Subject: Small robot arm for our packing lines

Hello,

We pack refurbished telephones at many sites and want a compact six-axis industrial arm with a suction tool, 400 a year. We run and repair the machines ourselves. Our fitters must be able to make routine replacements on site, air lines included, without taking joints apart.

The arm needs a reach of 649 mm from its second axis to the wrist centre. It carries 2 kg at the flange, tool included, with the centre of mass up to 100 mm in front. Repeatability is ±0.02 mm. From base to flange the axes need ±240° at 225°/s, ±120° at 105°/s, 0 to 160° at 165°/s, ±200° at 412°/s, ±120° at 450°/s and ±360° at 720°/s. Two people lift it into place, so 25 kg is the limit.

It stands in a slot 200 mm wide between two tables, whose tops are 190 mm above its foot. With its upper arm upright it must turn freely over them. The stand has four M8 threads on a 135 mm square. The tool flange follows ISO 9409-1-31.5-4-M5.

The tool picks a telephone of up to 200 g, a charger and a leaflet, each in turn, without a tool change. It carries our 20 mm pencil camera. Air and camera lines should run inside the arm as far as the forearm. Our cabinet holds 200 V servo drives and 24 V brake outputs. Vacuum valves stand outside and use 4 mm hose.

The rooms are dry and indoors, so IP30 will do. The lines run two shifts a day. When power fails the arm must not sag, and after a weekend switched off it must still know its position.

We understand that you machine, weld, form sheet, print, paint and assemble in house, and buy from forges, foundries, extruders, moulders, gear cutters, heat treaters, electronics firms and the usual drive and bearing suppliers.

Regards,
Head of Packing Engineering

# The design

**What the second axis has to hold**

The worst static case is the arm stretched out level, with 2 kg 100 mm in front of the flange. I put the wrist centre 70 mm behind the flange, so the load hangs 819 mm from J2 and takes 2 × 9.81 × 0.819 = 16 N m. My mass budget, still to be weighed, is 6.8 kg for the upper arm at 0.13 m, 2.4 kg for the elbow at 0.32 m, 2.6 kg for the forearm at 0.52 m and 0.8 kg for the wrist at 0.67 m. Together they add 35 N m. J2 must therefore hold 51 N m.

Repeatability calls for gears without backlash, so every axis gets a sealed strain wave unit with its own crossed roller bearing. Ratio is set by speed at one end and holding torque at the other:

| Axis | Motor | Belt × gear | Motor speed | Static load | Rated / peak |
|---|---|---|---|---|---|
| J1 | 200 W | 2.4 × 50 | 4,500 rpm | none | 38 / 73 N m |
| J2 | 200 W | 2 × 100 | 3,500 rpm | 51 N m | 67 / 130 N m |
| J3 | 100 W | 1.6 × 100 | 4,400 rpm | 18 N m | 31 / 70 N m |
| J4 | 100 W | 1.6 × 50 | 5,490 rpm | 3.6 N m | 9 / 23 N m |
| J5 | 30 W | 1 × 80 | 6,000 rpm | 3.6 N m | 5 / 11 N m |
| J6 | 30 W | 1 × 50 | 6,000 rpm | 0.2 N m | 3.2 / 8.3 N m |

J1 carries no weight but has to start the arm. I estimate 3.1 kg m² with its drive, so 73 N m gives 24 rad/s² and full speed in about 0.17 s.

**Motors beside their gears**

The simplest joint has its motor in line with the gear. At J2 the gear ends 61 mm from the arm's middle and the braked motor is 95 mm long. It would end at 156 mm or more, where my cover is at 80 mm. So the motors lie beside their gears and drive them by toothed belts. Each sits on a slotted steel plate that tensions the belt.

The J5 and J6 motors can't sit in the wrist: the braked one is 78 mm long and the wrist body is 50 mm wide. They lie across the forearm, facing opposite ways, 141 and 96 mm behind the J5 axis. J6 is driven on through a cross shaft and two mitre gears. Its drive passes the J5 axis, so the controller must correct J6 whenever the wrist bends.

The links are 310 mm, then 335 mm with a 50 mm offset at the elbow. The offset lets the arm fold. At J3 = 160° and 110 mm along the forearm, its inner edge stands about 70 mm ahead of J2's upright line, and the upper arm's front edge is at about 47 mm. With no offset it would be at 21 mm, inside the upper arm.

**Two cheeks rather than one**

A single-sided upper arm saves a casting. But J1's stop decides against it. I estimate 24 J in the loaded arm at full speed. The urethane buffer takes that with 5.2 kN at about 54 mm, or 280 N m. That moment crosses the J2 joint, whose rollers bear 156 N m. A ball bearing in a second cheek, about 60 mm away, turns it into a couple of 4.6 kN. The crossed rollers alone locate the link; the far journal slides in its bearing with 1 mm to spare, so the two don't fight.

The second cheek also gives the cables a side of their own. Belts run in one cheek, and the harness climbs the other through hollow trunnions.

J1 turns through 480°, so a fixed dog can't stop it. A dog on the turntable drags a loose ring, whose skirt meets a buffer 1.2° behind either end of the range.

**Cables that bend instead of twisting**

The lines of five motors and five encoders, a camera line and four air hoses pass J1 as a bundle of 13.4 mm. Three hoses serve the tool and one is spare. Twisted ±240° along the 178 mm guard tube in J1, it would see about 1,350° per metre. Instead it passes each of J1 to J4 at rest in an acetal tube, leaves by a window and is tied outside. From there three loose turns open and close like a clock spring at J1, and single loops roll at J2, J3 and J4. No line crosses J5 or J6 inside; the tool's hoses and camera cable pass the wrist in free loops.

**Making 400 a year**

Milled from solid, the upper arm needs a block of 408 × 144 × 118 mm, or 18.7 kg, most of it chips. Die casting needs costly dies for six large parts. Sand castings in A356 suit the number: 5 mm walls, 1.1° draft and 2 mm stock on machined faces. The upper arm and side support part on flat faces and need no cores. Base, shoulder, elbow and forearm are cored.

Smaller wrist parts and the turntable are milled or turned. Flat covers are laser-cut; the dished forearm and elbow covers are moulded in ABS. The J1 cable bell and J2 tray are moulded in acetal, because loose wires rub on them. Motors, gears, belts, bearings, sockets and fittings are bought.

**One tool for three items**

Three parallel cups would press the idle two onto whatever lies beside the item. I splay them outward by 38° on a printed PETG frame, so one faces down while the others hang about 90 mm higher. Each has its own hose. A cup with an 11.4 mm lip at 60 kPa pulls 102 mm² × 0.06 = 6.1 N, against 2.0 N for the telephone. The camera looks out through the middle.

**Assembly, and getting back in**

The J1 gear enters the base from above and its motor from below; the turntable and shoulder follow. The upper arm, with its J2 and J3 drives, slides on sideways, and its output screws go in through the opposite bearing seat. Then come the elbow, bearings, side support and trunnions, then forearm and wrist. The harness is laid in two parts that meet under the cable cover. Covers and tool go on last.

J2 and J3 belts lie under one cover, J5 and J6 belts under the forearm's. For J1 or J4, half the harness is drawn back first. The three encoder cells sit behind a front cover, each with its own diode, and are changed one at a time.

**Against the brief**

- Volume: met by the choice of processes; no large dies.
- Payload: met statically on every axis by the table, subject to weighing.
- Reach: met to the nearest millimetre. 310 + √(335² + 50²) = 648.7 mm, at J3 = 8.5°.
- Ranges: met for the bare arm. The tool leaves J5 its full range too. A wing screw in the tool ring would meet the fork beyond ±109°, so a set screw, sunk 3 mm, takes its place. The ring's lug then comes nearest, 75 mm in front of the J5 axis and 34 mm to the side. At ±120° it stands 75 × sin 120° − 34 × cos 60° = 48 mm from the forearm's middle plane, and the fork's edge is at 44 mm. Whether the tool's free hoses follow J6 through ±360° is to be tested.
- Speeds: to be tested. J6 asks 6,075 rpm when J5 moves too. Its motor's top speed must be confirmed for that; failing it, the motor's pulley needs more teeth.
- Repeatability: to be tested, also after a hard J1 stop, which may shift the far J2 journal by up to 0.2 mm. If it does, the trunnion's screws must be loosened for the bearing to centre it again.
- Mass: 21.4 kg with tool against 25 kg, met subject to weighing.
- Slot: the foot is 160 mm wide in a slot of 200 mm, met. With the upper arm upright, its lowest point is 240 mm above the foot, 50 mm over the tables. Met, as long as the program keeps forearm and tool above them.
- Stand and tool flange: met, four 9 mm holes on 135 mm and the ISO face.
- Tool: suction met for the telephone at 60 kPa; grip on charger and leaflet, and in fast moves, to be tested.
- Lines inside to the forearm: met. Motors and brakes suit the cabinet, which must also send 5 V for the camera.
- IP30: to be tested. Rubber plugs shut the gauge holes of J3, J4 and J5, and the shoulder covers that of J2.
- Two shifts: missed so far at J4, otherwise to be tested, once the life of gears and bearings has been worked out from the lines' duty cycle. The J4 hoses flex at about R14 near the ends of travel, where R20 is usual. The forearm has no more room, so fitters should inspect them whenever they check the belts. For two shifts that isn't enough: this loop needs a hose rated for constant flexing at R14, or else a replacement interval taken from a flex test.
- Power failure: J2, J3 and J5 have brakes. J4 has none, and with the wrist bent sideways only gear friction holds 3.6 N m. Through 50:1 that is 0.07 N m at the gear's input, against an idle drag of 0.27 N m, so it should hold. To be tested with the gear warm; if the wrist sinks, the J4 motor must get a brake, with an elbow cover screw moved out of its way and room in the plugs for its two wires.
- Position after a weekend: battery-backed absolute encoders; to be tested.
- Service: met without parting joints, but the J1 belt and the lower hoses are reached through the foot, so for them the arm must come off its stand.

The model that follows doesn't yet contain what I ask for under two shifts. It can't be released before that is settled and J4 is shown to hold.

design.py (build123d, millimetres) builds the pieces and their assembly, and ends with product, the parts list, where each made piece names the folder of its shop programs. Its other words: bodies: what moves as one, the first standing still; joins: how the copies of a body hold; joints: a tree, each at 0 in the pose drawn; stops: copies that meet at the end of a range; couples: gears, screws, belts and cables; followers: pushed along until they touch; order: each copy with the way it comes from, and how far; show: about six seconds of the product at work; stands: false if it is held, hung or bolted down; mounted: what a wall, door or bench holds; pushed: stays until it is moved on; yearly: how many are made in a year; spec: the ratings, loads, sizes and flows of such a product; drives: what moves each axis; tools: tool points with their payload; harnesses: wires and cables with their ends, holds and runs, cut to length; tolerances: datums, sizes and fits that matter, by piece. Part 1 of 5:

FILE: design.py
"""Six-axis industrial arm, reach 649, payload 2 kg, with a three-cup suction tool.

Each link is drawn in its own frame: x forward, y along the shoulder axis, z up.
An outline is a list of circles (u, v, r), anticlockwise, joined by their tangents; a negative r is a hollow.
"""

import math
from functools import cache
from typing import NamedTuple

from build123d import *


# ---------------------------------------------------------------- Axes
SHOULDER_HEIGHT = 295
UPPER_ARM_LENGTH = 310
ELBOW_OFFSET = 50
FOREARM_LENGTH = 335
WRIST_LENGTH = 70
CRANK = 8  # the elbow lies this far ahead of the upper arm's straight part
POSE = {"J1": -53, "J2": 16.5, "J3": 98.5, "J4": 44, "J5": 45, "J6": -34}
RANGE = {"J1": (-240, 240), "J2": (-120, 120), "J3": (0, 160), "J4": (-200, 200), "J5": (-120, 120), "J6": (-360, 360)}
SPEED = {"J1": 225, "J2": 105, "J3": 165, "J4": 412, "J5": 450, "J6": 720}
OVERRUN = 1.2  # from the end of a range to its stop
ORIGIN = {"J2": 0, "J3": 0, "J5": 90}  # a gauge pin passes both links here, and at J4 = 0; J1 and J6 have notches for a gauge at 0

# ---------------------------------------------------------------- Shop sizes
WALL = 5  # cast walls
BLEND = 3  # fillets on castings
STOCK = 2  # machining stock on castings
DRAFT = 1.1
LEAD = 0.5  # lead-in chamfers
EDGE_BREAK = 0.4  # on cut edges that a hand meets, where the piece is too long to tumble
PLAY = 0.04  # comes off a pilot's diameter
PRESS = 0.02  # interference of a bearing's or a dowel's seat
SLIP = 0.02  # comes off a shaft that slides in a hub or a bearing
DOWEL, DOWEL_LENGTH, ORIGIN_PIN = 5, 12, 4
SHEET = 2
COVER_WALL, SPRUE_STUB = 2, 3
PITCH = {2.5: 0.45, 3: 0.5, 4: 0.7, 5: 0.8, 6: 1, 8: 1, 10: 1}  # M8 and M10 are the fine threads of hand socket and air fittings
CLEAR = {2.5: 2.9, 3: 3.4, 4: 4.5, 5: 5.5, 6: 6.6, 8: 9}
HEAD = {2.5: 4.5, 3: 5.5, 4: 7, 5: 8.5}
KEY = {2.5: 2, 3: 2.5, 4: 3, 5: 4}
WASHER, THIN_WASHER = 0.8, 0.5
CENTRE = [(0, 0)]
FLIP = Rot(180, 0, 0)
UP = (Align.CENTER, Align.CENTER, Align.MIN)
DOWN = (Align.CENTER, Align.CENTER, Align.MAX)


def polar(radius, angle, about=(0, 0)):
    return about[0] + radius * math.cos(math.radians(angle)), about[1] + radius * math.sin(math.radians(angle))


def turned(spot, tilt):
    """A spot (x, z) after a turn about y."""
    return polar(math.hypot(*spot), math.degrees(math.atan2(spot[1], spot[0])) - tilt)


def ring(count, diameter, about=(0, 0), first=None):
    """A bolt circle; it straddles the first axis unless its first angle is given."""
    first = 180 / count if first is None else first
    return [polar(diameter / 2, first + 360 * k / count, about) for k in range(count)]


def grid(us, vs, about=(0, 0)):
    return [(about[0] + u, about[1] + v) for u in us for v in vs]


def box(u0, u1, v0, v1, r):
    return [(u0 + r, v0 + r, r), (u1 - r, v0 + r, r), (u1 - r, v1 - r, r), (u0 + r, v1 - r, r)]


def moved(spots, by):
    return [(u + by[0], v + by[1]) for u, v in spots]


def flipped(spots):
    return [(u, -v) for u, v in spots]


def shifted(outline, by):
    return [(u + by[0], v + by[1], r) for u, v, r in outline]


def from_behind(outline):
    return [(u, -v, r) for u, v, r in reversed(outline)]


def swung(outline, angle):
    return [(*turned((u, v), -angle), r) for u, v, r in outline]


def sector(inner, outer, middle, half, r):
    """Part of a ring, half an angle to each side of its middle, with round corners."""
    def corner(radius, hand):
        return *polar(radius, middle + hand * (half - math.degrees(math.asin(r / radius)))), r

    near, far = inner + r + 0.02, outer - r + 0.01
    return [corner(near, -1), corner(far, -1), (0, 0, outer), corner(far, 1), corner(near, 1), (0, 0, -inner)]


# ---------------------------------------------------------------- Drives
# Gears and motors have the ratings and main sizes of catalogue units, with flanges, bores and shafts to order
class Gear(NamedTuple):
    """A sealed strain wave unit. Its flange lies under z = 0 and its output looks along +z."""
    size: int
    flange: float
    thick: float
    circle: float
    count: int
    screw: float
    pilot: float
    rear: float
    front: float
    output: float
    out_circle: float
    out_count: int
    out_screw: float
    shaft: float
    bore: float
    shoulder: float
    seat: float
    grams: int
    shares: tuple  # of the mass: circular spline, roller bearing, flexspline, wave generator
    across: float = 0  # of two flats on the flange
    port: tuple = None  # z and angle of a grease hole

    @property
    def pin(self):
        """The pin that clocks the flange, midway between two screws."""
        return polar(self.circle / 2, 720 / self.count)


class Servo(NamedTuple):
    """An AC servo motor. Its flange lies under z = 0 and its shaft looks along +z."""
    watts: int
    frame: float
    thick: float
    circle: float
    screw: float
    pilot: float
    shaft: float
    shoulder: float
    seat: float
    stator: float
    brake: float
    encoder: float
    grams: int
    amps: float


class Pulley(NamedTuple):
    """For a 3M toothed belt. Its teeth lie about z = 0 and its rim under them."""
    name: str
    teeth: int
    bore: float
    width: float

    @property
    def radius(self):
        return round(self.teeth * BELT_PITCH / math.tau - BELT_CORD, 2)

    @property
    def rim(self):
        return RIM if SHAFT_ENDS[self.bore].screw else HUB


class ShaftEnd(NamedTuple):
    """A parallel key to DIN 6885 carries the torque. An end screw draws the hub against the shaft's shoulder; on a hollow shaft, two set screws hold it."""
    key: float
    key_length: float
    key_start: float
    sunk: float
    keyway: float
    screw: float = 0
    screw_length: float = 0
    washer: tuple = None  # bore, outside and thickness


SHAFT_ENDS = {6: ShaftEnd(2, 6, 0.4, 1.2, 1, 2.5, 6, (2.7, 8, 0.8)), 8: ShaftEnd(2, 8, 0.9, 1.2, 1, 3, 8, (3.2, 12, 1)), 11: ShaftEnd(4, 8, 0.9, 2.5, 1.8, 4, 8, (4.3, 15, 1)),
              28: ShaftEnd(2, 14, 0.4, 1.2, 1), 38: ShaftEnd(3, 14, 0.4, 1.8, 1.4)}
SHAFT_STEP, SHAFT_FLAT = 1, 0.5
# Size 25 bears a tilting moment of 156 N m; J2's peak and J1's side force together put 132 N m on the waist.
GEAR_25 = Gear(25, flange=95, thick=7, circle=88, count=12, screw=4, pilot=80, rear=11, front=30, output=58,
               out_circle=46, out_count=8, out_screw=5, shaft=11, bore=0, shoulder=14.5, seat=9, grams=1100, shares=(0.3, 0.14, 0.255, 0.3), port=(3, -30))
HOLLOW_25 = GEAR_25._replace(shaft=38, bore=30, shoulder=13, seat=16, grams=1150, port=None)
GEAR_17 = Gear(17, flange=74, thick=6, circle=67, count=12, screw=3, pilot=60, rear=9, front=28, output=46,
               out_circle=37, out_count=8, out_screw=4, shaft=8, bore=0, shoulder=10.5, seat=9, grams=680, shares=(0.37, 0.085, 0.285, 0.255), port=(7, 116))
HOLLOW_17 = GEAR_17._replace(count=8, front=20, out_circle=34, shaft=28, bore=23, shoulder=10, seat=16, grams=520, across=69, port=None)
GEAR_11 = Gear(11, flange=48, thick=4, circle=42, count=6, screw=2.5, pilot=36, rear=8, front=16, output=22,
               out_circle=14, out_count=6, out_screw=3, shaft=6, bore=0, shoulder=9, seat=6.5, grams=170, shares=(0.42, 0.08, 0.245, 0.25))
SERVO_200 = Servo(200, frame=60, thick=6, circle=70, screw=4, pilot=50, shaft=11, shoulder=8.5, seat=9, stator=44, brake=27, encoder=24, grams=750, amps=1.4)
SERVO_100 = Servo(100, frame=38, thick=6, circle=45, screw=3, pilot=30, shaft=8, shoulder=8.5, seat=9, stator=46, brake=27, encoder=22, grams=400, amps=1.0)
SERVO_30 = Servo(30, frame=28, thick=5, circle=33, screw=2.5, pilot=20, shaft=6, shoulder=6, seat=6.5, stator=38, brake=20, encoder=20, grams=180, amps=0.4)
BELT_PITCH, BELT_CORD, BELT_BACK = 3, 0.38, 1.3
GROOVE, GROOVE_DEPTH, TOOTH_TIP = 2, 1.25, 0.3
RIM, HUB, RIM_RISE = 1.75, 7, 2
PULLEY_60 = Pulley("Hub pulley 60", 60, HOLLOW_25.shaft, 9.5)
PULLEY_50 = Pulley("Pulley 50", 50, GEAR_25.shaft, 9.5)
PULLEY_40 = Pulley("Pulley 40", 40, GEAR_17.shaft, 9.5)
PULLEY_40_28 = Pulley("Hub pulley 40", 40, HOLLOW_17.shaft, 9.5)
PULLEY_25_11 = Pulley("Motor pulley 11", 25, SERVO_200.shaft, 9.5)
PULLEY_25_8 = Pulley("Motor pulley 8", 25, SERVO_100.shaft, 9.5)
PULLEY_25_6 = Pulley("Wrist pulley", 25, SERVO_30.shaft, 7)
RECESS = 2  # depth of the pilot that takes a gear's output
PIN_LENGTH = 3


class Drive(NamedTuple):
    servo: Servo
    brake: bool
    small: Pulley
    large: Pulley
    belt: int
    belt_width: int
    gear: Gear
    ratio: int
    rated: float
    peak: float

    @property
    def centres(self):
        """The distance of the pulleys that the belt's length gives."""
        free = self.belt - (self.small.teeth + self.large.teeth) * BELT_PITCH / 2
        step = (self.large.teeth - self.small.teeth) * BELT_PITCH / math.pi
        return (free + math.sqrt(free ** 2 - 2 * step ** 2)) / 4

    @property
    def belt_level(self):
        """From the motor's flange to the middle of the belt."""
        return self.servo.shoulder + self.small.width / 2


# Rated torques are the least of the gear's rating, motor x ratio x 0.7, and what the gear's idle drag leaves (0.56 N m at J1's input, 0.27 at J4's).
# The drivers hold the peaks to these figures, which the gears bear.
DRIVES = {
    "J1": Drive(SERVO_200, False, PULLEY_25_11, PULLEY_60, 264, 9, HOLLOW_25, ratio=50, rated=38, peak=73),
    "J2": Drive(SERVO_200, True, PULLEY_25_11, PULLEY_50, 357, 9, GEAR_25, ratio=100, rated=67, peak=130),
    "J3": Drive(SERVO_100, True, PULLEY_25_8, PULLEY_40, 318, 9, GEAR_17, ratio=100, rated=31, peak=70),
    "J4": Drive(SERVO_100, False, PULLEY_25_8, PULLEY_40_28, 201, 9, HOLLOW_17, ratio=50, rated=9, peak=23),
    "J5": Drive(SERVO_30, True, PULLEY_25_6, PULLEY_25_6, 357, 6, GEAR_11, ratio=80, rated=5, peak=11),
    "J6": Drive(SERVO_30, False, PULLEY_25_6, PULLEY_25_6, 267, 6, GEAR_11._replace(shoulder=20.5, seat=13), ratio=50, rated=3.2, peak=8.3),
}
FROM_FRONT = ("J1", "J4", "J6")  # these gears sit on the back of their flange
PLATE, THIN_PLATE, THICK_PLATE, SLOT_TRAVEL = 4, 3, 6, 3
STOP_PAD, BUMPER = (15, 8), (12, 15)  # diameter and height
BRACKET_WIDTH, BRACKET_HEIGHT, BRACKET_FOOT, BRACKET_THICK, BRACKET_TIE, BRACKET_HOLES = 11, 68, 21, 2, 62, (9, 16)

# ---------------------------------------------------------------- Harness guides
# The harness is not twisted along an axis. It passes each of J1 to J4 at rest in an acetal tube, leaves that by a window and is tied on its outside.
# From there loose wires take the turn by bending: three turns that open and close like a clock spring at J1, and a rolling loop at J2, J3 and J4.
TIE_HOLE, TIE_PITCH, WINDOW_LEVEL = 3.5, 8, 2
TIE_ANGLES = {"J1 guard tube": 105, "J2 drum": 115, "J3 drum": 105, "J4 guard tube": -165}  # from the window
GUARD_RIM, GUARD_GAP, GUARD_MOUTH, GUARD_COLLAR, GUARD_FLAT = 2, 0.4, 19, 37.8, 15.5
DRUM, DRUM_BORE, DRUM_FLANGE = 28, 23, 3
BELL_OUTLINE, BELL_RIM, BELL_SCREWS, BELL_TIE = [(2, -17, 37), (2, 17, 37)], 5.5, grid([0], (-46, 46)), 7.5
TRAY_OUTLINE, TRAY_WALL, TRAY_DEPTH, TRAY_TIE = [(-1, 0, 36), (-5.5, 62, 35.5), (-40.5, -8, 6)], 2.5, 25, 11
J2_DRUM_TURN, J2_DRUM_SCREWS, J4_GUARD_SCREWS = 110, grid((-5.5, 5.5), [4.5]), [polar(16.5, 90 + hand * 30) for hand in (1, -1)]
LINER, WEAR_RING, WEAR_RING_BORE = 0.5, 75, 28
SHELL, SHELL_RADIUS, SHELL_FROM, SHELL_WIDTH, SHELL_ARC = 1, 40.45, 123, 41, 90

# ---------------------------------------------------------------- Base
FOOT, FOOT_HEIGHT, FOOT_PITCH, FOOT_SEAT = 160, 14, 135, 17
TOWER, TOWER_TOP, BASE_CEILING, GEAR_WELL = box(-69.5, 69.5, -69.5, 69.5, 38), 170, 121, 112
TOWER_SCREWS = ring(4, 142)
BASE_REAR, BASE_HALF, REAR_TOP = -145, 57, 93  # the rear box is low enough for the upper arm on its rear stop
HUMP_REAR, HUMP_TOP = -106, 126  # over the J1 motor's plate and pulley
BASE_FRONT, FRONT_HALF, FRONT_TOP = 70, 49, 116
FLOOR_LEVEL = 4.5
J1_LEVEL, J1_DECK = 136, 98
J1_MOTOR = (-DRIVES["J1"].centres, 0)
J1_SLOTS, J1_JACK, JACK_SEAT = grid((-22, 22), (-38, 38)), 18, 1.5
FLOOR_OUTLINE = [(BASE_REAR + 12, -45, 9), (-80, -64, -10), (-33, -33, 42), (33, -33, 42), (33, 33, 42), (-33, 33, 42), (-80, 64, -10), (BASE_REAR + 12, 45, 9)]
FLOOR_SCREWS = [*grid([BASE_REAR + 10], (-47, 47)), *grid([-20], (-69, 69)), *grid([69], (-28, 28))]
LID_AT, LID_LEVEL = (-8, 105), -70  # a window on the J1 belt's span
LID_OUTLINE, LID_OPENING = box(-30, 30, -18, 18, 4), box(-21, 21, -13, 13, 5.5)
LID_SCREWS = grid((-25.5, 25.5), (-10, 10))
PANEL_OUTLINE = box(-52, 52, 7, 90, 4)
PANEL_SCREWS = grid((-47.5, 47.5), (26, 80))
SOCKETS, SOCKET_BODY, SOCKET_FLANGE, SOCKET_PITCH, SOCKET_BACK = grid((-24, 24), [52]), 27, 36, 29, 9
PANEL_PORTS, PORT = grid((-32, -15, 15, 32), [21]), 10
EARTH_SCREWS, PANEL_BRACKET = grid((-14, 14), [77]), 24
# J1 stop: a dog on the turntable drags a loose ring round by its tab, until the ring's skirt meets a urethane buffer in a rib of the base.
# The loaded arm at full speed brings 24 J with its drive. That squeezes a buffer by 11 mm or 12 degrees, with 5.2 kN or 280 N m; dog and tab bear 140 MPa.
STOP_RING, STOP_BORE, STOP_THICK, STOP_SEAT, STOP_ANGLE = 60, 48.5, 6, 5.5, 135
STOP_HUB, STOP_DOG, STOP_TAB, DOG_HALF = 32, 45, 36, 11
BUFFER, BUFFER_CORNER, BUFFER_RADIUS, BUFFER_OUT, RIB_HALF = (12, 30, 15), 2.5, 52, 13, 31  # width, length and height
SKIRT = BUFFER[2] + 0.5
STOP_SWING = RANGE["J1"][1] + OVERRUN - 180 + 2 * DOG_HALF
BUFFER_NOSE = (BUFFER_RADIUS - BUFFER[0] / 2 + BUFFER_CORNER, BUFFER_OUT - BUFFER_CORNER)  # the corner that is struck first
SKIRT_START = STOP_SWING + RIB_HALF + math.degrees(math.atan2(BUFFER_NOSE[1], BUFFER_NOSE[0]) + math.asin(BUFFER_CORNER / math.hypot(*BUFFER_NOSE)))
BATTERY_HEIGHT = 64
BATTERY_OUTLINE = box(-45, 45, -46, 46, 4)
BATTERY_SCREWS = grid((-40.5, 40.5), (-40, 40))
BOARD_SIZE, BOARD_THICK, BOARD_SPACER = (68, 78), 1.6, 10
BOARD_HOLES = grid((-29, 29), (-34, 34))

# ---------------------------------------------------------------- Shoulder
HALF = 38  # of shoulder and elbow, between the cheeks
HEAD_RADIUS, NECK_HALF = 50, 37
DISC_RADIUS, DISC_TOP, DISC_BOTTOM, DISC_PILOT = 61, -106, -114, 62
DISC_SCREWS = [polar(54.5, a) for a in (0, 70, 110, 180, 250, 290)]
DISC_DOWEL = polar(54.5, 210)
TURNTABLE, TURNTABLE_THICK = 126, 10
HATCH_TILT, HATCH_LEVEL = 7, 47.5
HATCH_OUTLINE = box(-22, 22, -78, -2, 4)
HATCH_SCREWS = grid((-17, 17), (-73, -7))
BEARING = (50, 65, 7)  # 6810
BEARING_SEAT = -30
SHOULDER_POST, SHOULDER_EARTH, J2_ORIGIN = (0, -64), (-6, -61), (0, 43)

# ---------------------------------------------------------------- Upper arm
CHEEK_IN, CHEEK_OUT, CHEEK_HALF, CHEEK_HEAD = 40, 78, 55, 46
ELBOW_AT = polar(UPPER_ARM_LENGTH, 90 - CRANK)
THROAT = (47, 216)  # the front edge leans back to here, and clears the rolled forearm on the J3 bumper
LEAN = (CHEEK_HALF - THROAT[0]) / THROAT[1]
CHEEK_FRONT = [(0, 0, CHEEK_HALF), (THROAT[0] + 30, THROAT[1], -30), (*ELBOW_AT, CHEEK_HEAD)]
CHEEK = [*CHEEK_FRONT, (45 - CHEEK_HALF, 226, 45)]
# Stop pads: two under the web meet the shoulder's front and back squarely, and one on the side support meets the elbow's overhang.
FRONT_TILT, REAR_TILT = CRANK + HATCH_TILT - RANGE["J2"][1] - OVERRUN, CRANK - HATCH_TILT - RANGE["J2"][0] + OVERRUN
FRONT_SEAT, REAR_SEAT, J2_PADS_Y, FRONT_LEVER, REAR_LEVER = HATCH_LEVEL + STOP_PAD[1], 49.4 + STOP_PAD[1], 30.5, 55.5, 67
STRETCH_TILT = CRANK + RANGE["J3"][0] - OVERRUN - 90
STRETCH_AT, STRETCH_SEAT, STRETCH_LEVER, STRETCH_Y = turned(ELBOW_AT, -STRETCH_TILT), 40.2, 43, -58


def front_facet(lever, r, wall=0):
    return *turned((FRONT_SEAT - 0.2 + wall + r, -lever), FRONT_TILT), r


def rear_facet(lever, r, wall=0):
    return *turned((0.2 - REAR_SEAT - wall - r, -lever), REAR_TILT), r


def stretch_facet(lever, r):
    return *turned((STRETCH_AT[0] - lever, STRETCH_AT[1] + STRETCH_SEAT + 0.4 - r), STRETCH_TILT), r


SUPPORT = [*CHEEK_FRONT, stretch_facet(26, -8), stretch_facet(60, -12), (12 - CHEEK_HALF, 226, 12)]  # its back clears the elbow's overhang
# The web is hollowed under its lip for the forearm, and drawn in at the back for shoulder and base.
WEB = [rear_facet(32, 8), front_facet(36, 8), front_facet(63.5, 8), (40, 221, -5), (45, 236, 8), (-45, 228, 8), (-43, 170, 8), (-43, 144, -6), rear_facet(76, 7)]
WEB_HOLLOW = [rear_facet(32, 5, WALL), front_facet(36, 5, WALL), front_facet(61, 5, WALL), (23.5, 231, 5), (-42, 225, 5), (-40.5, 170, 5), (-43, 144, -10.5), rear_facet(75, 5, WALL)]
WEB_SCREWS = [(42, 85), (42, 236), (-44, 228), (-42, 172)]
WEB_DOWELS = [(38, 127), (-43, 200)]
WEB_BOSS = 7  # radius round each screw and dowel
TOWER_RELIEF, RELIEF_LEVEL = box(-70, -46.5, 94, 146, 8.5), 55  # on the rear stop, the cheeks' inner edges clear tower and shoulder foot
COVER_ROWS = (34, 96, 158, 220)
COVER_SCREWS = [*grid([-49], COVER_ROWS), *((round(49 - LEAN * z, 1), z) for z in COVER_ROWS), (0, -51), polar(41.5, 55, ELBOW_AT)]
J2_LEVEL, J3_LEVEL, ARM_DECK = 50, 54, 56
J2_MOTOR = (0, DRIVES["J2"].centres)
J3_MOTOR = polar(DRIVES["J3"].centres, 250, ELBOW_AT)
J2_SLOTS = grid((-36.5, 36.5), (-12, 18))
J3_SLOTS = grid((-27, 27), (-9, 6))
J2_PLATE = [(27, -27), (37.5, -14), (37.5, 21), (27, 27)]  # the corners of one side
J3_PLATE = [(17, -17), (29, -11), (29, 7), (17, 17)]
TRUNNION_LEVEL, TRUNNION_PILOT, TRUNNION_BORE, TRUNNION_FLANGE, TRUNNION_CIRCLE = -48, 54, 38, 74, 65
DRUM_SCREWS, TRAY_SCREWS, TRUNNION_MOUTH = ring(2, 47, first=30), [polar(29.5, angle) for angle in (90, 210)], 2  # a trunnion takes the J3 drum or the J2 tray
SADDLES, WIRE_WINDOW, HOSE_BLOCK, ARM_EARTHS = [(29.5, 89), (14, 214)], (2, 167), (5, 131), [(-27, 108), (-20, 206)]
SADDLE_SWINGS, BLOCK_SWING = (32, 0), 20
WEB_BUMPER, CHEEK_BUMPER = (30, 236), (-69, 204)  # y and z
BUMPER_SEAT, SIGHT_PLUG = 52, 67
WEB_TILT, WEB_TOP, WEB_PLUG = -5, 237.8, (45, -33)
BLOCK, BLOCK_LENGTH, BLOCK_PITCH, BLOCK_SCREWS = 21, 22, 11, grid([0], (-6, 6))  # a union for the four air lines

# ---------------------------------------------------------------- Elbow
ELBOW_FRONT, ELBOW_REAR, ELBOW_TOP, ELBOW_WIDE, ELBOW_BARREL, ELBOW_CHIN = 78, -52, 98, -74, 43, 9
PAD_HEIGHT, PAD_REAR, PAD_FRONT = 3, -18, 46
PAD_EDGES = (-68, -29, -14, 11)
PAD_HOLES = [(22, -56), (22, -2)]
ELBOW_COVER_DEPTH = 12
ELBOW_COVER = [(-29, 9, 8), (29, 9, 8), (29, 88, 8), (-65, 88, 8), (-65, 57.5, 8), (-40, 46.5, -3)]
ELBOW_COVER_SCREWS = [(28, 68), (-64, 72), (28, 11), (-28, 11)]
J4_LEVEL, J4_DECK, J4_JACK, ELBOW_WALL = 75, 40, 10, 62
J4_MOTOR = polar(DRIVES["J4"].centres, 154.5, (0, ELBOW_OFFSET))
J4_SCREWS = grid((-5, 17), [85])
ELBOW_EARTH, J3_ORIGIN, J4_ORIGIN = (24, 27), (-39, 18), (-45, -4)
TOP_PLUG, TOP_PLUG_SEAT, FRONT_PLUGS = (-41, -31), 1, grid((-50, 32), [88])

# ---------------------------------------------------------------- Forearm
FOREARM_REAR, FOREARM_STEP, FOREARM_HIGH, FOREARM_WAIST = 81, 153, 46, 228
FOREARM_HALF, FOREARM_WIDE, FORK_RADIUS, FORK_GAP, FORK_ROOT = 42, 54, 42, 27, 272
TAIL = [(91, FOREARM_HIGH - 9, 9), (98, -6, -7), (89, 7 - FOREARM_HIGH, 7)]
TAIL_SCREWS = [(99, 40), (111, -40), *grid([147], (-40, 40))]
FOREARM_COVER = [(FOREARM_STEP + 5.5, -40, 5), (FOREARM_WAIST, -5, 40), (FOREARM_LENGTH - 8, 0, 38), (FOREARM_WAIST, 5, 40), (FOREARM_STEP + 5.5, 40, 5)]
FOREARM_COVER_SCREWS = [*grid([162], (-36, 36)), *grid([309], (-30, 30))]
FOREARM_HUB, FOREARM_SEAT, FOREARM_DECK, J5_LEVEL, ACCESS_HOLE = 70, 113, 38, 35, 38
WRIST_AT = (FOREARM_LENGTH, 0)
J5_MOTOR = (FOREARM_LENGTH - DRIVES["J5"].centres, 0)
J6_MOTOR = (FOREARM_LENGTH - DRIVES["J6"].centres, 0)
WRIST_SLOTS = grid([0], (-34, 34))
HAND_PORTS, HAND_SOCKET, PORT_LEVEL = grid([173], (4, 17, 30, -9)), (173, -23), 44
PORT_WALL, BOSS_LENGTH = 8, 16
TIE_POST, FOREARM_EARTH = (210, 28), (107, 25)
FLOOR_SADDLE, FLOOR_SADDLE_SWING = HAND_PORTS[0], -8  # a key reaches its screw through the fitting's hole
J5_BUMPERS, ROOT_CHAMFER, J5_ORIGIN = grid([0], (-28, 28)), 4, (21, -20)
CHEEK_SADDLE, CHEEK_SADDLE_LEVEL = (FOREARM_LENGTH, 36.5), 40
STRAP_FROM, STRAP_WIDTH, STRAP_THICK = 197, 30, 1.5
BUNDLE_AT, BUNDLE = (21, 50), 9

# ---------------------------------------------------------------- Wrist
WRIST_HALF, J6_LEVEL, WRIST_BORE = 25, 41.5, 23
WRIST_NOSE = J6_LEVEL - GEAR_11.thick
WRIST_BEARING = (35, 47, 7)  # 6807
RETAINER_BORE, RETAINER, RETAINER_HALF, RETAINER_THICK, RETAINER_SCREWS = 22, 27, 112, 1.5, grid([0], (-28.5, 28.5))  # it laps the outer ring, and is open toward the belt
SHAFT_BEARING = (6, 13, 5)  # 686
JOURNAL_END, JOURNAL_CIRCLE = 41, 29
MITRE_TEETH, MITRE_MODULE, MITRE_BACK, MITRE_HUB, MITRE_TOE = 20, 1, 20, 16, 7.5
# Tool flange to ISO 9409-1-31.5-4-M5
FLANGE, FLANGE_THICK, FLANGE_CIRCLE, FLANGE_RECESS, FLANGE_RECESS_DEPTH, FLANGE_PIN = 40, 11, 31.5, 20, 6, 5
FLANGE_HUB, HEAD_ROOM = 26, 3.5  # the heads of its own screws lie below the standard's recess

# ---------------------------------------------------------------- Suction tool, z from the flange
TOOL_RING, TOOL_RING_START, TOOL_RING_END = 58, -6, 7
RING_SCREW_ANGLE, RING_SCREW_LEVEL, RING_SCREW_LENGTH = -38, -2.5, 6  # a set screw, sunk to clear the fork
LUG_ANGLE, LUG_HALF, LUG_REACH, LUG_ROOT, LUG_TIP = 108, 10, 34, 2, 5  # its back is bevelled to clear the fork
POST_CIRCLE, POST_LENGTH = 48, 55
FRAME_TOP = TOOL_RING_END + POST_LENGTH
FRAME_PLATE, FRAME_NECK = 7, 32
FRAME_FLARE = [(94, 1, 13.5), (114, 8, 13), (134, 25, 10), (154, 50, 8)]  # z, reach and radius of the three corners
FRAME_WINDOW = [(0, 122, 3), (22, 148, 3), (-22, 148, 3)]
HOSE, HOSE_EYE = 4, 33
CAMERA, CAMERA_LENGTH = 20, 74
TIP_RADIUS, TIP_LEVEL, TIP_SPLAY, TIP_FIRST, TIP_BLOCK = 65, 161, 38, 105, 20
STEM_LENGTH, STEM_TAIL, STEM_FITTING, CUP_HEIGHT = 46, 20, 22, 8


# ================================================================ Features that the pieces share
class Holes(NamedTuple):
    """Holes that enter from a side at a level. how: drill, tap, ream, spot (a flat seat), mill or bore;
    or rough, for a seat that a set-up from the other side brings to size, in line with its own: line."""
    what: str
    side: str
    level: float
    spots: list
    d: float
    depth: float
    how: str = "drill"
    through: bool = False
    tilt: float = 0


class Flat(NamedTuple):
    """A milled floor at a level, cleared to a height above it; without an outline, the whole side."""
    what: str
    side: str
    level: float
    outline: list = None
    height: float = 2 * STOCK + 3
    tilt: float = 0


def way(side):
    return Vector(*(float(side[0] + "1") * (side[1] == axis) for axis in "XYZ"))


def plane(axis, level):
    return {"X": Plane.YZ.offset(level), "Y": Plane.XZ.offset(-level), "Z": Plane.XY.offset(level)}[axis]


def facing(side, level, spots=CENTRE, tilt=0):
    """Places on a face, with z looking out of it."""
    face = plane(side[1], level)
    return [Rot(0, tilt, 0) * Plane(face.from_local_coords(spot), face.x_dir, way(side)).location for spot in spots]


def tangents(outline, inset=0):
    """Each circle of an outline as (centre, radius, where the outline meets it, where it leaves it)."""
    circles = [(u, v, r - inset) for u, v, r in outline]
    normals = []
    for (u0, v0, r0), (u1, v1, r1) in zip(circles, circles[1:] + circles[:1]):
        normals.append(math.degrees(math.atan2(v1 - v0, u1 - u0) - math.acos((r0 - r1) / math.hypot(u1 - u0, v1 - v0))))
    return [((u, v), r, normals[k - 1], normals[k]) for k, (u, v, r) in enumerate(circles)]


def contour(outline, inset=0):
    with BuildSketch() as sketch:
        if len(outline) == 1:
            with Locations(outline[0][:2]):
                Circle(outline[0][2] - inset)
        else:
            arcs = []
            for centre, r, start, end in tangents(outline, inset):
                turn = (end - start) % 360 if r > 0 else -((start - end) % 360)
                arcs.append([polar(r, start + turn * part, centre) for part in (0, 0.5, 1)])
            with BuildLine():
                for arc, following in zip(arcs, arcs[1:] + arcs[:1]):
                    ThreePointArc(*arc)
                    Line(arc[2], following[0])
            make_face()
    return sketch.sketch


def prism(axis, start, end, outline, draft=DRAFT, edge=0, inset=0):
    """An outline drawn along an axis; it narrows by the draft and its far edge is rounded."""
    first = plane(axis, start) * contour(outline, inset)
    with BuildPart() as body:
        if draft:
            loft([first, plane(axis, end) * contour(outline, inset + abs(end - start) * math.tan(math.radians(draft)))], ruled=True)
        else:
            extrude(first, amount=end - start, dir=way("+" + axis))
        if edge:
            fillet(body.faces().sort_by(getattr(Axis, axis))[-1 if end > start else 0].edges(), edge)
    return body.part


def parted(low, high, outline, **sizes):
    """An outline drawn both ways from the parting at y = 0."""
    with BuildPart() as body:
        add(prism("Y", 0, low, outline, **sizes))
        add(prism("Y", 0, high, outline, **sizes))
    return body.part


def rod(side, start, end, d, spots=CENTRE, mode=Mode.ADD):
    with Locations(*facing(side, start, spots)):
        Cylinder(d / 2, abs(end - start), align=UP, mode=mode)


def corners(profile):
    """The points of a half section (radius, z, chamfer)."""
    points = []
    for before, (r, z, *broken), after in zip(profile[-1:] + profile, profile, profile[1:] + profile[:1]):
        for other in (before, after) if broken else ():
            part = broken[0] / math.dist(other[:2], (r, z))
            points.append((r + (other[0] - r) * part, z + (other[1] - z) * part))
        if not broken:
            points.append((r, z))
    return points


def turn(profile, mode=Mode.ADD):
    with BuildSketch(Plane.XZ) as section:
        Polygon(*corners(profile), align=None)
    revolve(section.sketch, Axis.Z, mode=mode)


def hexagon(across, start, end, mode=Mode.ADD):
    with BuildSketch(Plane.XY.offset(start)) as section:
        RegularPolygon(across / 2, 6, major_radius=False)
    extrude(section.sketch, amount=end - start, mode=mode)


def machine(cuts):
    """Takes milled faces, seats and holes out of the piece that is being built."""
    for cut in cuts:
        if isinstance(cut, Flat):
            top = cut.level + cut.height * float(cut.side[0] + "1")
            tool = prism(cut.side[1], cut.level, top, cut.outline or [(0, 0, 500)], draft=0)
            add(Rot(0, cut.tilt, 0) * tool, mode=Mode.SUBTRACT)
            continue
        r, depth = cut.d / 2, cut.depth
        section = [(0, 0), (r + LEAD, 0), (r, -LEAD)] if cut.how in ("bore", "rough") else [(0, 0), (r, 0)]
        section.append((r, -depth))
        if cut.how == "tap" and not cut.through:
            core, run_out = r - PITCH[cut.d] / 2, 3 * PITCH[cut.d]
            section += [(core, -depth), (core, -depth - run_out)]
            depth += run_out + 0.6 * core
        elif cut.how in ("drill", "ream") and not cut.through:
            depth += 0.6 * r
        with BuildPart() as tool:
            turn(section + [(0, -depth)])
        with Locations(*facing(cut.side, cut.level, cut.spots, cut.tilt)):
            add(tool.part, mode=Mode.SUBTRACT)


def output_seat(gear, side, mouth, face, wall, about=(0, 0)):
    """Room for a gear's nose, then pilot, screw holes and pin hole for its output at the level face."""
    floor = face + RECESS * float(side[0] + "1")
    return [
        Holes("room for the gear", side, mouth, [about], gear.pilot + 2, abs(mouth - floor), "mill"),
        Holes("output pilot H7", side, floor, [about], gear.output, RECESS, "bore"),
        Holes("output screws", side, face, ring(gear.out_count, gear.out_circle, about), CLEAR[gear.out_screw], wall, through=True),
        Holes("output pin", side, face, [polar(gear.out_circle / 2, 0, about)], gear.out_screw - 1, wall, "ream", True),
    ]


def flange_seat(gear, side, face, wall, about=(0, 0), thread=None, how="bore"):
    """Pilot, screw holes and pin hole for a gear's flange; with a length of thread, the screw holes are blind."""
    return [
        Holes("gear pilot H7", side, face, [about], gear.pilot, wall, how, True),
        Holes("gear screws", side, face, ring(gear.count, gear.circle, about), gear.screw, thread or wall, "tap", not thread),
        Holes("gear pin", side, face, moved([gear.pin], about), gear.screw, PIN_LENGTH + 1.5, "ream"),
    ]


def datum_bore(face, wall):
    """Reamed with a gear's output pilot; the opposite bearing seat is set up on it."""
    return Holes("datum bore", "+Y", face, CENTRE, DOWEL, wall, "ream", True)


def origin_notch(level, depth, inner, outer):
    """A slot on the -x side for the origin gauge"""
    return Flat("origin notch", "+Z", level - depth, box(-outer, -inner, -ORIGIN_PIN / 2, ORIGIN_PIN / 2, 1.7), depth)


def bearing_seat(gear, screw_seat):
    """The seat of a 6810, and through it the face under the opposite gear's output screws."""
    return [
        Holes("spot face", "-Y", -HALF, CENTRE, BEARING[1] + 3, 1, "mill"),
        Holes("bearing seat N7", "-Y", 1 - HALF, CENTRE, BEARING[1] - PRESS, BEARING[2], "bore"),
        Holes("bearing shoulder", "-Y", BEARING_SEAT, CENTRE, BEARING[1] - 4, 4, "mill"),
        Holes("screw seat", "-Y", screw_seat - STOCK - 1, CENTRE, gear.out_circle + 11, STOCK + 1, "mill"),
    ]


# ================================================================ Base
J1_SEAT = J1_LEVEL - GEAR_25.thick
J1_PADS, J1_PAD_LEVEL = moved(J1_SLOTS, J1_MOTOR), J1_DECK + THICK_PLATE


@cache
def base_outside():
    with BuildPart() as body:
        add(prism("Z", -STOCK, FOOT_HEIGHT, box(-FOOT / 2, FOOT / 2 + STOCK, -FOOT / 2 - STOCK, FOOT / 2, 12), edge=3))
        add(prism("Z", -STOCK, TOWER_TOP + STOCK, TOWER, edge=5))
        fillet(body.edges(Select.NEW), BLEND)
        add(prism("Z", -STOCK, REAR_TOP, box(BASE_REAR - 2 * STOCK, 0, -BASE_HALF, BASE_HALF, 10), edge=2))
        add(prism("Z", REAR_TOP - 12, HUMP_TOP, box(HUMP_REAR, 0, 2 - BASE_HALF, BASE_HALF - 2, 8), edge=3))
        add(prism("Z", -STOCK, FRONT_TOP, box(0, BASE_FRONT + 2 * STOCK, -FRONT_HALF, FRONT_HALF, 7), edge=3))
        add(prism("Z", -STOCK, HUMP_TOP, box(LID_AT[0] - 34, LID_AT[0] + 34, LID_LEVEL - 2 * STOCK, -40, 7), edge=3))
        add(prism("Z", TOWER_TOP + STOCK, J1_SEAT + STOCK, [(0, 0, GEAR_WELL / 2)], 2, edge=4), mode=Mode.SUBTRACT)
        add(prism("Z", J1_SEAT, TOWER_TOP - STOP_SEAT + STOCK, sector(STOP_BORE + 0.5, STOP_RING + 2, STOP_ANGLE, RIB_HALF + 4, BLEND)))  # takes the buffers
    return body.part


@cache
def base_room():
    with BuildPart() as room:
        add(prism("Z", -STOCK, BASE_CEILING, TOWER, edge=3, inset=5.5))
        add(prism("Z", -STOCK, REAR_TOP - WALL, box(BASE_REAR + 6, 0, 5 - BASE_HALF, BASE_HALF - 5, 8), edge=3))
        add(prism("Z", REAR_TOP - 12, HUMP_TOP - WALL, box(HUMP_REAR + 6, -30, 7 - BASE_HALF, BASE_HALF - 7, 5), edge=2))
        for x, y in J1_PADS:  # the motor plate hangs under them
            add(prism("Z", BASE_CEILING + 1, J1_PAD_LEVEL - STOCK, [(x, y, 6)]), mode=Mode.SUBTRACT)
        for spot in BELL_SCREWS:  # and the bell under these
            add(prism("Z", BASE_CEILING + 1, J1_PAD_LEVEL - STOCK, [(*spot, 5.5)]), mode=Mode.SUBTRACT)
        for spot in FLOOR_SCREWS[:2]:
            add(prism("Z", -STOCK, 17, [(*spot, 6)], edge=2), mode=Mode.SUBTRACT)
    return room.part


FOOT_BOLTS = grid((-FOOT_PITCH / 2, FOOT_PITCH / 2), (-FOOT_PITCH / 2, FOOT_PITCH / 2))
TOWER_HOLES = Holes("holes for the transport lock", "+Z", TOWER_TOP, TOWER_SCREWS, 4, 8, "tap")
J1_JACK_HOLE = Holes("jack screw", "-X", HUMP_REAR + JACK_SEAT, [(J1_JACK, J1_DECK + THICK_PLATE / 2)], CLEAR[3], WALL, through=True)
BUFFER_FLOOR = TOWER_TOP - STOP_SEAT - SKIRT
BUFFER_POCKET = box(STOP_BORE - 5, BUFFER_RADIUS + BUFFER[0] / 2, BUFFER_OUT - BUFFER[1], 9, BUFFER_CORNER + 0.1)
BASE_CUTS = [
    Flat("foot", "-Z", 0),
    Flat("front datum edge", "-Z", FOOT_HEIGHT + 1, box(FOOT / 2, FOOT / 2 + 18, -90, 90, 8.5), FOOT_HEIGHT + 1),
    Flat("side datum edge", "-Z", FOOT_HEIGHT + 1, box(-90, 90, -FOOT / 2 - 18, -FOOT / 2, 8.5), FOOT_HEIGHT + 1),
    Flat("recess for the bottom plate", "-Z", FLOOR_LEVEL, FLOOR_OUTLINE, FLOOR_LEVEL),
    Holes("pads for motor and bell", "-Z", J1_PAD_LEVEL - STOCK, J1_PADS + BELL_SCREWS, 20, STOCK, "mill"),
    Holes("foot bolts", "-Z", 0, FOOT_BOLTS, CLEAR[8], FOOT_HEIGHT, through=True),
    Holes("bottom plate screws", "-Z", FLOOR_LEVEL, FLOOR_SCREWS, 3, 5.5, "tap"),
    Flat("tower top", "+Z", TOWER_TOP),
    Holes("seats of the foot bolts", "+Z", FOOT_HEIGHT, FOOT_BOLTS, FOOT_SEAT, STOCK, "spot"),
    Holes("gear seat", "+Z", J1_SEAT + STOCK, CENTRE, GEAR_25.flange + 2, STOCK, "mill"),
    *flange_seat(GEAR_25, "+Z", J1_SEAT, J1_SEAT - BASE_CEILING),
    Holes("track of the stop ring", "+Z", TOWER_TOP, CENTRE, 2 * STOP_RING + 0.5, STOP_SEAT, "mill"),
    Flat("track of its skirt", "+Z", BUFFER_FLOOR, sector(STOP_BORE - 4, STOP_RING + 0.25, STOP_ANGLE + 180, 180 - RIB_HALF, 4.2), SKIRT),
    *(Flat("pocket for a buffer", "+Z", BUFFER_FLOOR, swung(outline, STOP_ANGLE + hand * RIB_HALF), SKIRT) for hand, outline in ((1, BUFFER_POCKET), (-1, from_behind(BUFFER_POCKET)))),
    origin_notch(TOWER_TOP, 3, STOP_RING - 2, 70),
    TOWER_HOLES,
    Flat("panel face", "-X", BASE_REAR),
    Flat("panel window", "-X", BASE_REAR + 10, box(-43, 43, 13, 84, 5.5), 10),
    Holes("panel screws", "-X", BASE_REAR, PANEL_SCREWS, 3, 10, "tap", True),
    Holes("seat of the jack screw", "-X", HUMP_REAR, J1_JACK_HOLE.spots, 8, JACK_SEAT, "spot"),
    Flat("battery cover face", "+X", BASE_FRONT, box(-60, 60, FOOT_HEIGHT + 2, FRONT_TOP + 10, 8.5), 2 * STOCK),
    Flat("battery window", "+X", BASE_FRONT - 14, shifted(box(-36, 36, -41, 41, 5.5), (0, BATTERY_HEIGHT)), 14),
    Holes("battery cover screws", "+X", BASE_FRONT, [(y, z + BATTERY_HEIGHT) for y, z in BATTERY_SCREWS], 3, 11, "tap", True),
    Flat("lid face", "-Y", LID_LEVEL, box(LID_AT[0] - 45, LID_AT[0] + 45, FOOT_HEIGHT + 2, HUMP_TOP + 10, 8.5), 2 * STOCK),
    Flat("belt window", "-Y", LID_LEVEL + 11, shifted(LID_OPENING, LID_AT), 11),
    Holes("lid screws", "-Y", LID_LEVEL, moved(LID_SCREWS, LID_AT), 3, 9, "tap", True),
]
BASE_JIG = [Holes("motor plate screws", "-Z", J1_PAD_LEVEL, J1_PADS, 4, 10.5, "tap"), Holes("bell screws", "-Z", J1_PAD_LEVEL, BELL_SCREWS, 3, 8, "tap"), J1_JACK_HOLE]


def make_base():
    with BuildPart() as base:
        add(base_outside())
        add(base_room(), mode=Mode.SUBTRACT)
        machine(BASE_CUTS + BASE_JIG)
    return base.part


# ================================================================ Shoulder
J2_FACE = J2_LEVEL - GEAR_25.front
J2_SCREW_SEAT = J2_FACE - 8
DISC_SEAT = DISC_TOP - 1
COLUMN = [(0, 0, HEAD_RADIUS), (3 - NECK_HALF, DISC_TOP - 3, 3), (NECK_HALF - 3, DISC_TOP - 3, 3)]


@cache
def shoulder_outside():
    with BuildPart() as body:
        add(parted(-70, 70, box(-70, 70, DISC_BOTTOM - STOCK - 1, DISC_TOP + STOCK, 3)))
        rod("+Z", DISC_BOTTOM - 10, DISC_TOP + 10, 2 * DISC_RADIUS, mode=Mode.INTERSECT)
        add(parted(-HALF, HALF, COLUMN, edge=2))
        fillet(body.edges(Select.NEW), 2)
    return body.part


@cache
def shoulder_room():
    with BuildPart() as room:
        inside = [(0, 0, HEAD_RADIUS - 7), (-25, DISC_TOP + 5, 5), (25, DISC_TOP + 5, 5)]
        add(prism("Y", BEARING_SEAT + 3, J2_SCREW_SEAT - STOCK, inside, draft=0))
        add(prism("Y", 6 - HALF, HALF - 6, [(-24, DISC_TOP + 4, 5), (24, DISC_TOP + 4, 5), (30, -49, 5), (-30, -49, 5)], draft=0))
        add(prism("Y", -HALF, 0, box(20, 44, -73, -58, 3), draft=0), mode=Mode.SUBTRACT)  # earth boss, in a corner of the hatch
    return room.part


SHOULDER_CUTS = [
    Flat("foot", "-Z", DISC_BOTTOM),
    Holes("foot pilot H7", "-Z", DISC_BOTTOM, CENTRE, DISC_PILOT, 13, "bore"),
    Holes("foot screws", "-Z", DISC_BOTTOM, DISC_SCREWS, CLEAR[5], 10, through=True),
    Holes("foot dowel, sliding", "-Z", DISC_BOTTOM, [DISC_DOWEL], DOWEL + SLIP, 10, "ream", True),
    *(Flat("seat of the side screws", side, hand * (HALF + 1), box(-57, 57, DISC_SEAT, DISC_SEAT + 18, 8.5), DISC_RADIUS - HALF) for side, hand in (("+Y", 1), ("-Y", -1))),
    *(Flat("seat of the end screw", "+Y", -8, box(x - 15, x + 15, DISC_SEAT, DISC_SEAT + 18, 8.5), 56) for x in (-56, 56)),
    *output_seat(GEAR_25, "+Y", HALF, J2_FACE, 8 + STOCK),
    datum_bore(J2_FACE, 8 + STOCK),
    Holes("drum screws", "+Y", J2_FACE, J2_DRUM_SCREWS, 3, 8 + STOCK, "tap", True),
    Holes("tie post", "+Y", HALF, [SHOULDER_POST], 4, 6, "tap", True),
    Holes("origin pin", "-Y", -HALF, [J2_ORIGIN], ORIGIN_PIN, 6, "ream"),
    *bearing_seat(GEAR_25, J2_SCREW_SEAT),
    Flat("hatch face", "+X", HATCH_LEVEL, box(-47, 47, -79, 28, 8.5), 4, HATCH_TILT),
    Flat("hatch", "+X", HATCH_LEVEL - 8, box(-13, 13, -68, -14, 5.5), 8, HATCH_TILT),
    Holes("hatch screws", "+X", HATCH_LEVEL, HATCH_SCREWS, 3, 8, "tap", tilt=HATCH_TILT),
    Holes("earth screw", "+X", HATCH_LEVEL - 8, [SHOULDER_EARTH], 4, 6, "tap", tilt=HATCH_TILT),
]


def make_shoulder():
    with BuildPart() as shoulder:
        add(shoulder_outside())
        add(shoulder_room(), mode=Mode.SUBTRACT)
        machine(SHOULDER_CUTS)
    return shoulder.part


# ================================================================ Upper arm and its side support
def boss(floor, top, outline, draft):
    """A boss with the patch of floor that it blends into."""
    with BuildPart() as body:
        add(prism("Y", floor, floor - math.copysign(1, top - floor), outline, draft=0, inset=-2 * BLEND))
        add(prism("Y", floor, top, outline, draft))
        fillet(body.faces().filter_by(Axis.Y).sort_by(Axis.Y)[1].inner_wires()[0].edges(), BLEND - 0.5)
    return body.part


def cheek(outline, hand, pads):
    """A tray that opens outward, with bosses for its cover and pads (outline, level) on its floor."""
    floor, rim = hand * (CHEEK_IN + WALL), hand * (CHEEK_OUT + STOCK)
    with BuildPart() as room:
        add(prism("Y", rim, floor, outline, draft=1.5, edge=BLEND, inset=WALL))
        for k, spot in enumerate(COVER_SCREWS):
            add(boss(floor, rim, [(*spot, 5 if k < 8 else 4)], DRAFT), mode=Mode.SUBTRACT)
        for pad, level in pads:
            add(boss(floor, level + hand * STOCK, pad, 3), mode=Mode.SUBTRACT)
    with BuildPart() as tray:
        add(prism("Y", hand * CHEEK_IN + STOCK * (hand < 0), rim, outline))
        add(room.part, mode=Mode.SUBTRACT)
    return tray.part


LOWER_PAD, UPPER_PAD = box(-70, 70, -70, 50, 4), shifted(box(-110, 70, -42, 70, 4), ELBOW_AT)

J2_PAD, J3_PAD = shifted(box(-70, 70, -25, 33, 4), J2_MOTOR), shifted(box(-33, 70, -17, 14, 8), J3_MOTOR)


def both_sides(side, r):
    return [(u, v, r) for u, v in side] + [(-u, v, r) for u, v in reversed(side)]


def deck_outline(side, about):
    """The outline that a motor plate slides in."""
    return shifted(both_sides([(u - 1.5, v - math.copysign(0.5, v)) for u, v in side], 6.5), about)


@cache
def upper_arm_casting():
    with BuildPart() as arm:
        add(cheek(CHEEK, 1, [(LOWER_PAD, J2_LEVEL), (UPPER_PAD, J3_LEVEL), (J2_PAD, ARM_DECK), (J3_PAD, ARM_DECK)]))
        add(prism("Y", CHEEK_IN, -CHEEK_IN - STOCK, WEB))
        add(prism("Y", -CHEEK_IN - STOCK, CHEEK_IN, WEB_HOLLOW, edge=3), mode=Mode.SUBTRACT)
        for spot in WEB_SCREWS + WEB_DOWELS:
            add(prism("Y", CHEEK_IN + 1, -CHEEK_IN - STOCK, [(*spot, WEB_BOSS)]))
    return arm.part


UPPER_ARM_CUTS = [
    Flat("cover face", "+Y", CHEEK_OUT),
    Holes("J2 gear seat", "+Y", CHEEK_OUT, CENTRE, GEAR_25.flange + 1, CHEEK_OUT - J2_LEVEL, "mill"),
    Holes("J3 gear seat", "+Y", CHEEK_OUT, [ELBOW_AT], GEAR_17.flange + 1, CHEEK_OUT - J3_LEVEL, "mill"),
    Flat("J2 motor deck", "+Y", ARM_DECK, deck_outline(J2_PLATE, J2_MOTOR), CHEEK_OUT - ARM_DECK),
    Flat("J3 motor deck", "+Y", ARM_DECK, deck_outline(J3_PLATE, J3_MOTOR), CHEEK_OUT - ARM_DECK),
    Flat("J2 motor window", "+Y", CHEEK_IN - BLEND, shifted(box(-31, 31, -32, 42, 5.5), J2_MOTOR), ARM_DECK + STOCK - CHEEK_IN + BLEND),  # through the web's root fillet
    Flat("J3 motor window", "+Y", CHEEK_IN - 1, shifted(box(-21.5, 21.5, -32, 22, 5.5), J3_MOTOR), ARM_DECK - CHEEK_IN + 1),
    *flange_seat(GEAR_25, "+Y", J2_LEVEL, J2_LEVEL - CHEEK_IN),
    *flange_seat(GEAR_17, "+Y", J3_LEVEL, J3_LEVEL - CHEEK_IN, ELBOW_AT, 7),
    Holes("motor plate screws", "+Y", ARM_DECK, [(m[0] + u, m[1] + v) for m, slots in ((J2_MOTOR, J2_SLOTS), (J3_MOTOR, J3_SLOTS)) for u, v in slots], 4, 9, "tap"),
    Holes("cover screws", "+Y", CHEEK_OUT, COVER_SCREWS, 3, 7, "tap"),
    Flat("joint face", "-Y", -CHEEK_IN),
    Holes("side support screws", "-Y", -CHEEK_IN, WEB_SCREWS, 5, 12, "tap"),
    Holes("dowels, tight", "-Y", -CHEEK_IN, WEB_DOWELS, DOWEL - PRESS, 8, "ream"),
    Flat("relief for the tower", "-Y", RELIEF_LEVEL, TOWER_RELIEF, RELIEF_LEVEL - CHEEK_IN),
    Flat("bumper seat", "+X", BUMPER_SEAT, box(WEB_BUMPER[0] - 7, WEB_BUMPER[0] + 7, WEB_BUMPER[1] - 7, WEB_BUMPER[1] + 9, 6.5), 2),
    Holes("J3 bumper", "+X", BUMPER_SEAT, [WEB_BUMPER], 4, 7, "tap"),
]


def head_hole(what, y, *sizes):
    """A hole in the cheek's head that points at the J3 axis."""
    tilt = 90 - GEAR_17.port[1]
    x, z = turned(ELBOW_AT, -tilt)
    return Holes(what, "+Z", z + CHEEK_HEAD, [(x, y)], *sizes, tilt=tilt)


# J2 and J3 are regreased through the cheek and a hole in the gear's housing; the other gears are sealed for life.
J2_GREASE = Holes("J2 grease cap", "+X", CHEEK_HALF, [(J2_LEVEL - GEAR_25.port[0], 0)], 4, 7, "tap", tilt=-GEAR_25.port[1])
J3_GREASE = head_hole("J3 grease plug", J3_LEVEL - GEAR_17.port[0], 4, 7, "tap")
J3_SIGHT = head_hole("sight hole over the J3 belt", SIGHT_PLUG, 4, 6, "tap", True)
J2_STOPS = [Holes("front stop pad", "-X", FRONT_SEAT, [(J2_PADS_Y, -FRONT_LEVER)], 4, 7, "tap", True, FRONT_TILT),
            Holes("rear stop pad", "+X", -REAR_SEAT, [(J2_PADS_Y, -REAR_LEVER)], 4, 7, "tap", True, REAR_TILT)]
WEB_HOLE = Holes("thread for a user's cable clamp", "+Z", WEB_TOP, [WEB_PLUG], 4, 7, "tap", True, WEB_TILT)
UPPER_ARM_JIG = [
    J2_GREASE, J2_GREASE._replace(what="J2 grease way", d=3, depth=CHEEK_HALF - GEAR_25.pilot / 2 + 1, how="drill", through=True),
    J3_GREASE, J3_GREASE._replace(what="J3 grease way", d=3, depth=CHEEK_HEAD - GEAR_17.pilot / 2 + 1, how="drill", through=True),
    J3_SIGHT, WEB_HOLE, *J2_STOPS,
]


def make_upper_arm():
    with BuildPart() as arm:
        add(upper_arm_casting())
        machine(UPPER_ARM_CUTS + UPPER_ARM_JIG)
    return arm.part


@cache
def side_support_casting():
    pads = [LOWER_PAD, UPPER_PAD, shifted(box(-9, 9, -11, 10, 4), HOSE_BLOCK), *([(*spot, 8)] for spot in WEB_SCREWS + SADDLES), *([(*spot, 5)] for spot in ARM_EARTHS)]
    return cheek(SUPPORT, -1, [(pad, TRUNNION_LEVEL) for pad in pads] + [(box(-70, -41, 86, 150, 4), -RELIEF_LEVEL - STOCK)])


TRUNNIONS = [(0, 0), ELBOW_AT]
TRUNNION_SCREWS = [spot for at in TRUNNIONS for spot in ring(6, TRUNNION_CIRCLE, at, 0)]
SUPPORT_FLOOR = -TRUNNION_LEVEL - CHEEK_IN
ARM_ORIGINS = [turned(J2_ORIGIN, CRANK - ORIGIN["J2"]), *moved([turned(J3_ORIGIN, CRANK + ORIGIN["J3"] - 90)], ELBOW_AT)]
SIDE_SUPPORT_CUTS = [
    Flat("cover face", "-Y", -CHEEK_OUT),
    Holes("trunnion seats", "-Y", -CHEEK_OUT, TRUNNIONS, TRUNNION_FLANGE + 1, CHEEK_OUT + TRUNNION_LEVEL, "mill"),
    Holes("screw seats", "-Y", -CHEEK_OUT, WEB_SCREWS, 10, CHEEK_OUT + TRUNNION_LEVEL, "mill"),
    Holes("saddle and earth seats", "-Y", TRUNNION_LEVEL - STOCK, SADDLES + ARM_EARTHS, 19, STOCK, "mill"),
    Holes("seat of the hose union", "-Y", TRUNNION_LEVEL - STOCK, [HOSE_BLOCK], 30, STOCK, "mill"),
    Holes("saddle and earth screws", "-Y", TRUNNION_LEVEL, SADDLES + ARM_EARTHS, 4, SUPPORT_FLOOR + STOCK, "tap", True),
    Holes("screws of the hose union", "-Y", TRUNNION_LEVEL, moved([turned(spot, -BLOCK_SWING) for spot in BLOCK_SCREWS], HOSE_BLOCK), 3, SUPPORT_FLOOR + STOCK, "tap", True),
    Holes("origin pins", "-Y", TRUNNION_LEVEL - STOCK, ARM_ORIGINS, ORIGIN_PIN, SUPPORT_FLOOR + STOCK, "ream", True),
    Flat("window for the motors' wires", "-Y", 3 - CHEEK_IN, shifted(box(-32, 32, -25, 25, 8.5), WIRE_WINDOW), 9),
    Holes("ways for the trunnions", "-Y", TRUNNION_LEVEL, TRUNNIONS, TRUNNION_PILOT, SUPPORT_FLOOR + STOCK, "bore", True),
    Holes("trunnion screws", "-Y", TRUNNION_LEVEL, TRUNNION_SCREWS, 4, SUPPORT_FLOOR + STOCK, "tap", True),
    Holes("screws", "-Y", TRUNNION_LEVEL, WEB_SCREWS, CLEAR[5], SUPPORT_FLOOR + STOCK, through=True),
    Holes("dowels, sliding", "-Y", TRUNNION_LEVEL, WEB_DOWELS, DOWEL + SLIP, SUPPORT_FLOOR + STOCK, "ream", True),
    Holes("cover screws", "-Y", -CHEEK_OUT, COVER_SCREWS, 3, 7, "tap"),
    Flat("joint face", "+Y", -CHEEK_IN),
    Flat("relief for the tower", "+Y", -RELIEF_LEVEL, TOWER_RELIEF, RELIEF_LEVEL - CHEEK_IN),
]
SIDE_SUPPORT_JIG = [
    Holes("bumper", "+X", THROAT[0], [CHEEK_BUMPER], 4, 7, "tap", True),  # J3 stops on the web's bumper
    Holes("J3 stop pad", "+Z", STRETCH_AT[1] + STRETCH_SEAT, [(STRETCH_AT[0] - STRETCH_LEVER, STRETCH_Y)], 4, 7, "tap", True, STRETCH_TILT),
]


def make_side_support():
    with BuildPart() as support:
        add(side_support_casting())
        machine(SIDE_SUPPORT_CUTS + SIDE_SUPPORT_JIG)
    return support.part


# ================================================================ Elbow
J3_FACE = J3_LEVEL - GEAR_17.front
J3_SCREW_SEAT = J3_FACE - 7
J4_SEAT = J4_LEVEL - HOLLOW_17.thick
J4_AT = (0, ELBOW_OFFSET)


@cache
def elbow_outside():
    front, rear = ELBOW_FRONT + STOCK + 1, ELBOW_REAR - STOCK - 1
    side = [(0, 0, ELBOW_BARREL), (58, ELBOW_CHIN - 12, -12), (front - 4, ELBOW_CHIN + 4, 4),
            (front - 4, ELBOW_TOP - 4, 4), (rear + 4, ELBOW_TOP - 4, 4), (rear + 5, 2, 5)]
    under_overhang = [(-85, -55, 5), (105, -55, 5), (105, 36, 5), (48, 47, -6), (30, CHEEK_HEAD - 2.5, 5), (-85, CHEEK_HEAD - 2.5, 5)]
    with BuildPart() as body:
        add(parted(ELBOW_WIDE, HALF, side, edge=2))
        add(prism("Y", ELBOW_WIDE - 1, -HALF, under_overhang, edge=1.5), mode=Mode.SUBTRACT)
        add(parted(PAD_EDGES[0], PAD_EDGES[3], box(PAD_REAR, PAD_FRONT, ELBOW_TOP - 12, ELBOW_TOP + PAD_HEIGHT + STOCK + 1, 3)))
    return body.part
